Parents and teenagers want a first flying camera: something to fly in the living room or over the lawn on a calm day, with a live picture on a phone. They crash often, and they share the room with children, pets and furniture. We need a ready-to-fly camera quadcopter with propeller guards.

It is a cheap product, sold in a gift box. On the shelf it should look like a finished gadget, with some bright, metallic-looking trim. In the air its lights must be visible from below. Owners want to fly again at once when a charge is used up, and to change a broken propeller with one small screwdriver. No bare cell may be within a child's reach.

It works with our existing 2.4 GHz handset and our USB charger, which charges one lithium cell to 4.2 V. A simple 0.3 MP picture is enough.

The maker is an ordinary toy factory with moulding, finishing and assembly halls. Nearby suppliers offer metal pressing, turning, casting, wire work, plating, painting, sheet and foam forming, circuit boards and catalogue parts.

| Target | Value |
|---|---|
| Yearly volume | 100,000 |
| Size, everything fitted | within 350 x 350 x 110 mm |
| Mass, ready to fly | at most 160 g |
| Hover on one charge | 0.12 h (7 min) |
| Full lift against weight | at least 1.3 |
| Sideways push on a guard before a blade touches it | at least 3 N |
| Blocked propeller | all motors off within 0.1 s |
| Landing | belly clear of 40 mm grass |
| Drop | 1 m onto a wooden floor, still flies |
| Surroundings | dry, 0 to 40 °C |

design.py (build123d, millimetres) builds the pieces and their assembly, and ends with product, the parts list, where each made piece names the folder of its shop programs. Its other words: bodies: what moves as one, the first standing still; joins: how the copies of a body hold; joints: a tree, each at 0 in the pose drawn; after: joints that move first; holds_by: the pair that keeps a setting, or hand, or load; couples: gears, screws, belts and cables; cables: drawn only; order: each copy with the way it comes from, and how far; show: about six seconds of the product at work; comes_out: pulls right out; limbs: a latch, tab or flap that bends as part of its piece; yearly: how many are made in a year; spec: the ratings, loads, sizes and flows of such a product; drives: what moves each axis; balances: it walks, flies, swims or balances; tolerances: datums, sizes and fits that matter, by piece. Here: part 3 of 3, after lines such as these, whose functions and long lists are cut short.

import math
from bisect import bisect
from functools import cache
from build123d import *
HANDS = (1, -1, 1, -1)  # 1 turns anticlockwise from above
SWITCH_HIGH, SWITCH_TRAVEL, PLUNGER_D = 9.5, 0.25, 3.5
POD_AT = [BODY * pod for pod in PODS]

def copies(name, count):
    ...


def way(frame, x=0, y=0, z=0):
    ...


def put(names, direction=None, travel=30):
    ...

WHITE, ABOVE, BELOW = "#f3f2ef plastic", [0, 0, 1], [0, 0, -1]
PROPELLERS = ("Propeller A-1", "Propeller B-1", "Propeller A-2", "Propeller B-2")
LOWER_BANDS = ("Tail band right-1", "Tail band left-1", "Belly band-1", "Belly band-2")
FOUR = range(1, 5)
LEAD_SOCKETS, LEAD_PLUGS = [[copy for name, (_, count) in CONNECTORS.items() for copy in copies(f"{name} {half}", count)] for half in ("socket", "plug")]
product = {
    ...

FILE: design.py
    # Motors, lights and camera come with their leads and plugs on; each lead is laid in its arm's notch as its plug is pushed in.
    "order": [
        *[step for n in FOUR for step in (
            {"group": f"motor {n}", "steps": [put([f"Motor-{n}", f"Motor shaft-{n}"]), put(f"Pinion-{n}", BELOW, 8)]},
            {"group": f"spindle {n}", "steps": [put(f"Rotor shaft-{n}"), put(f"Main gear-{n}", ABOVE, 35)]},
            {"group": f"drive {n}", "steps": [put(f"Drive carrier-{n}"), put(f"Bush-{2 * n - 1}", BELOW, 8), put(f"Bush-{2 * n}", ABOVE, 8),
                                              put(f"@motor {n}", ABOVE), put(f"@spindle {n}", BELOW, 35)]})],
        {"group": "flight board", "steps": [put("Flight board-1"), put(LEAD_SOCKETS, ABOVE, 8), put(["Power switch-1", "Switch plunger-1"], ABOVE, 8),
                                            put("Battery socket-1", BELOW, 8), put("Barometer foam-1", ABOVE, 8)]},
        {"group": "top", "steps": [put("Upper shell-1"), put(["Top ring-1", *copies("Top band", 4)], ABOVE, 20)]},
        {"group": "dome", "steps": [put("Dome ring-1"), put("Light dome-1", ABOVE, 20)]},
        {"group": "battery", "steps": [put("Battery tray-1"), put("Battery plug-1", ABOVE, 15), put("Battery-1", ABOVE, 15), put("Battery lid-1", ABOVE, 15)]},
        put("Lower shell-1"), put(list(LOWER_BANDS), BELOW, 20), put(copies("Arm lens", 4), ABOVE, 15), put(copies("Light strip", 4), ABOVE, 15),
        put("Light board-1", BELOW, 10), put(copies("Light screw", 2), BELOW, 10), put("@dome", BELOW, 20),
        put("Camera-1", ABOVE, 20), *[put(f"@drive {n}", ABOVE, 20) for n in FOUR], put(copies("Carrier screw", 8), ABOVE, 10),
        put("@flight board", ABOVE, 15), put(copies("Board screw", 4), ABOVE, 10), put(LEAD_PLUGS, ABOVE, 8), put("Power button-1", ABOVE, 10),
        put("@top", ABOVE, 30), put(copies("Shell screw", 12), BELOW, 25), put(copies("Pod screw", 4), BELOW, 20),
        put(copies("Gear cup", 4), BELOW, 12), put(copies("Cup screw", 4), BELOW, 10), put(copies("Motor cap", 4), ABOVE, 20), put(copies("Cap screw", 4), ABOVE, 10),
        put(list(PROPELLERS), ABOVE, 15), put(copies("Propeller screw", 4), ABOVE, 10), put(copies("Spinner", 4), ABOVE, 12),
        put(copies("Skid", 2), BELOW, 10), put(copies("Skid screw", 4), BELOW, 12), *[put(f"Guard-{n}", way(POD_AT[n - 1], x=1), 15) for n in FOUR],
        put("@battery", [0, 1, 0], 66),
    ],
    "show": [
        {"move": {"button": SWITCH_TRAVEL}, "seconds": 0.4},
        {"move": {"button": 0}, "light": True, "seconds": 0.4},
        {"move": {f"rotor {n}": 360 * HANDS[n - 1] for n in FOUR}, "seconds": 1.2, "steady": True},
        {"move": {f"rotor {n}": 2160 * HANDS[n - 1] for n in FOUR}, "seconds": 2.5, "steady": True},
        {"move": {f"rotor {n}": (3600 if HANDS[n - 1] > 0 else -2880) for n in FOUR}, "seconds": 1.5, "steady": True},
    ],
    "spec": {"grams": 120, "volts": 3.7, "watts": 17, "run_hours": 0.12},
}
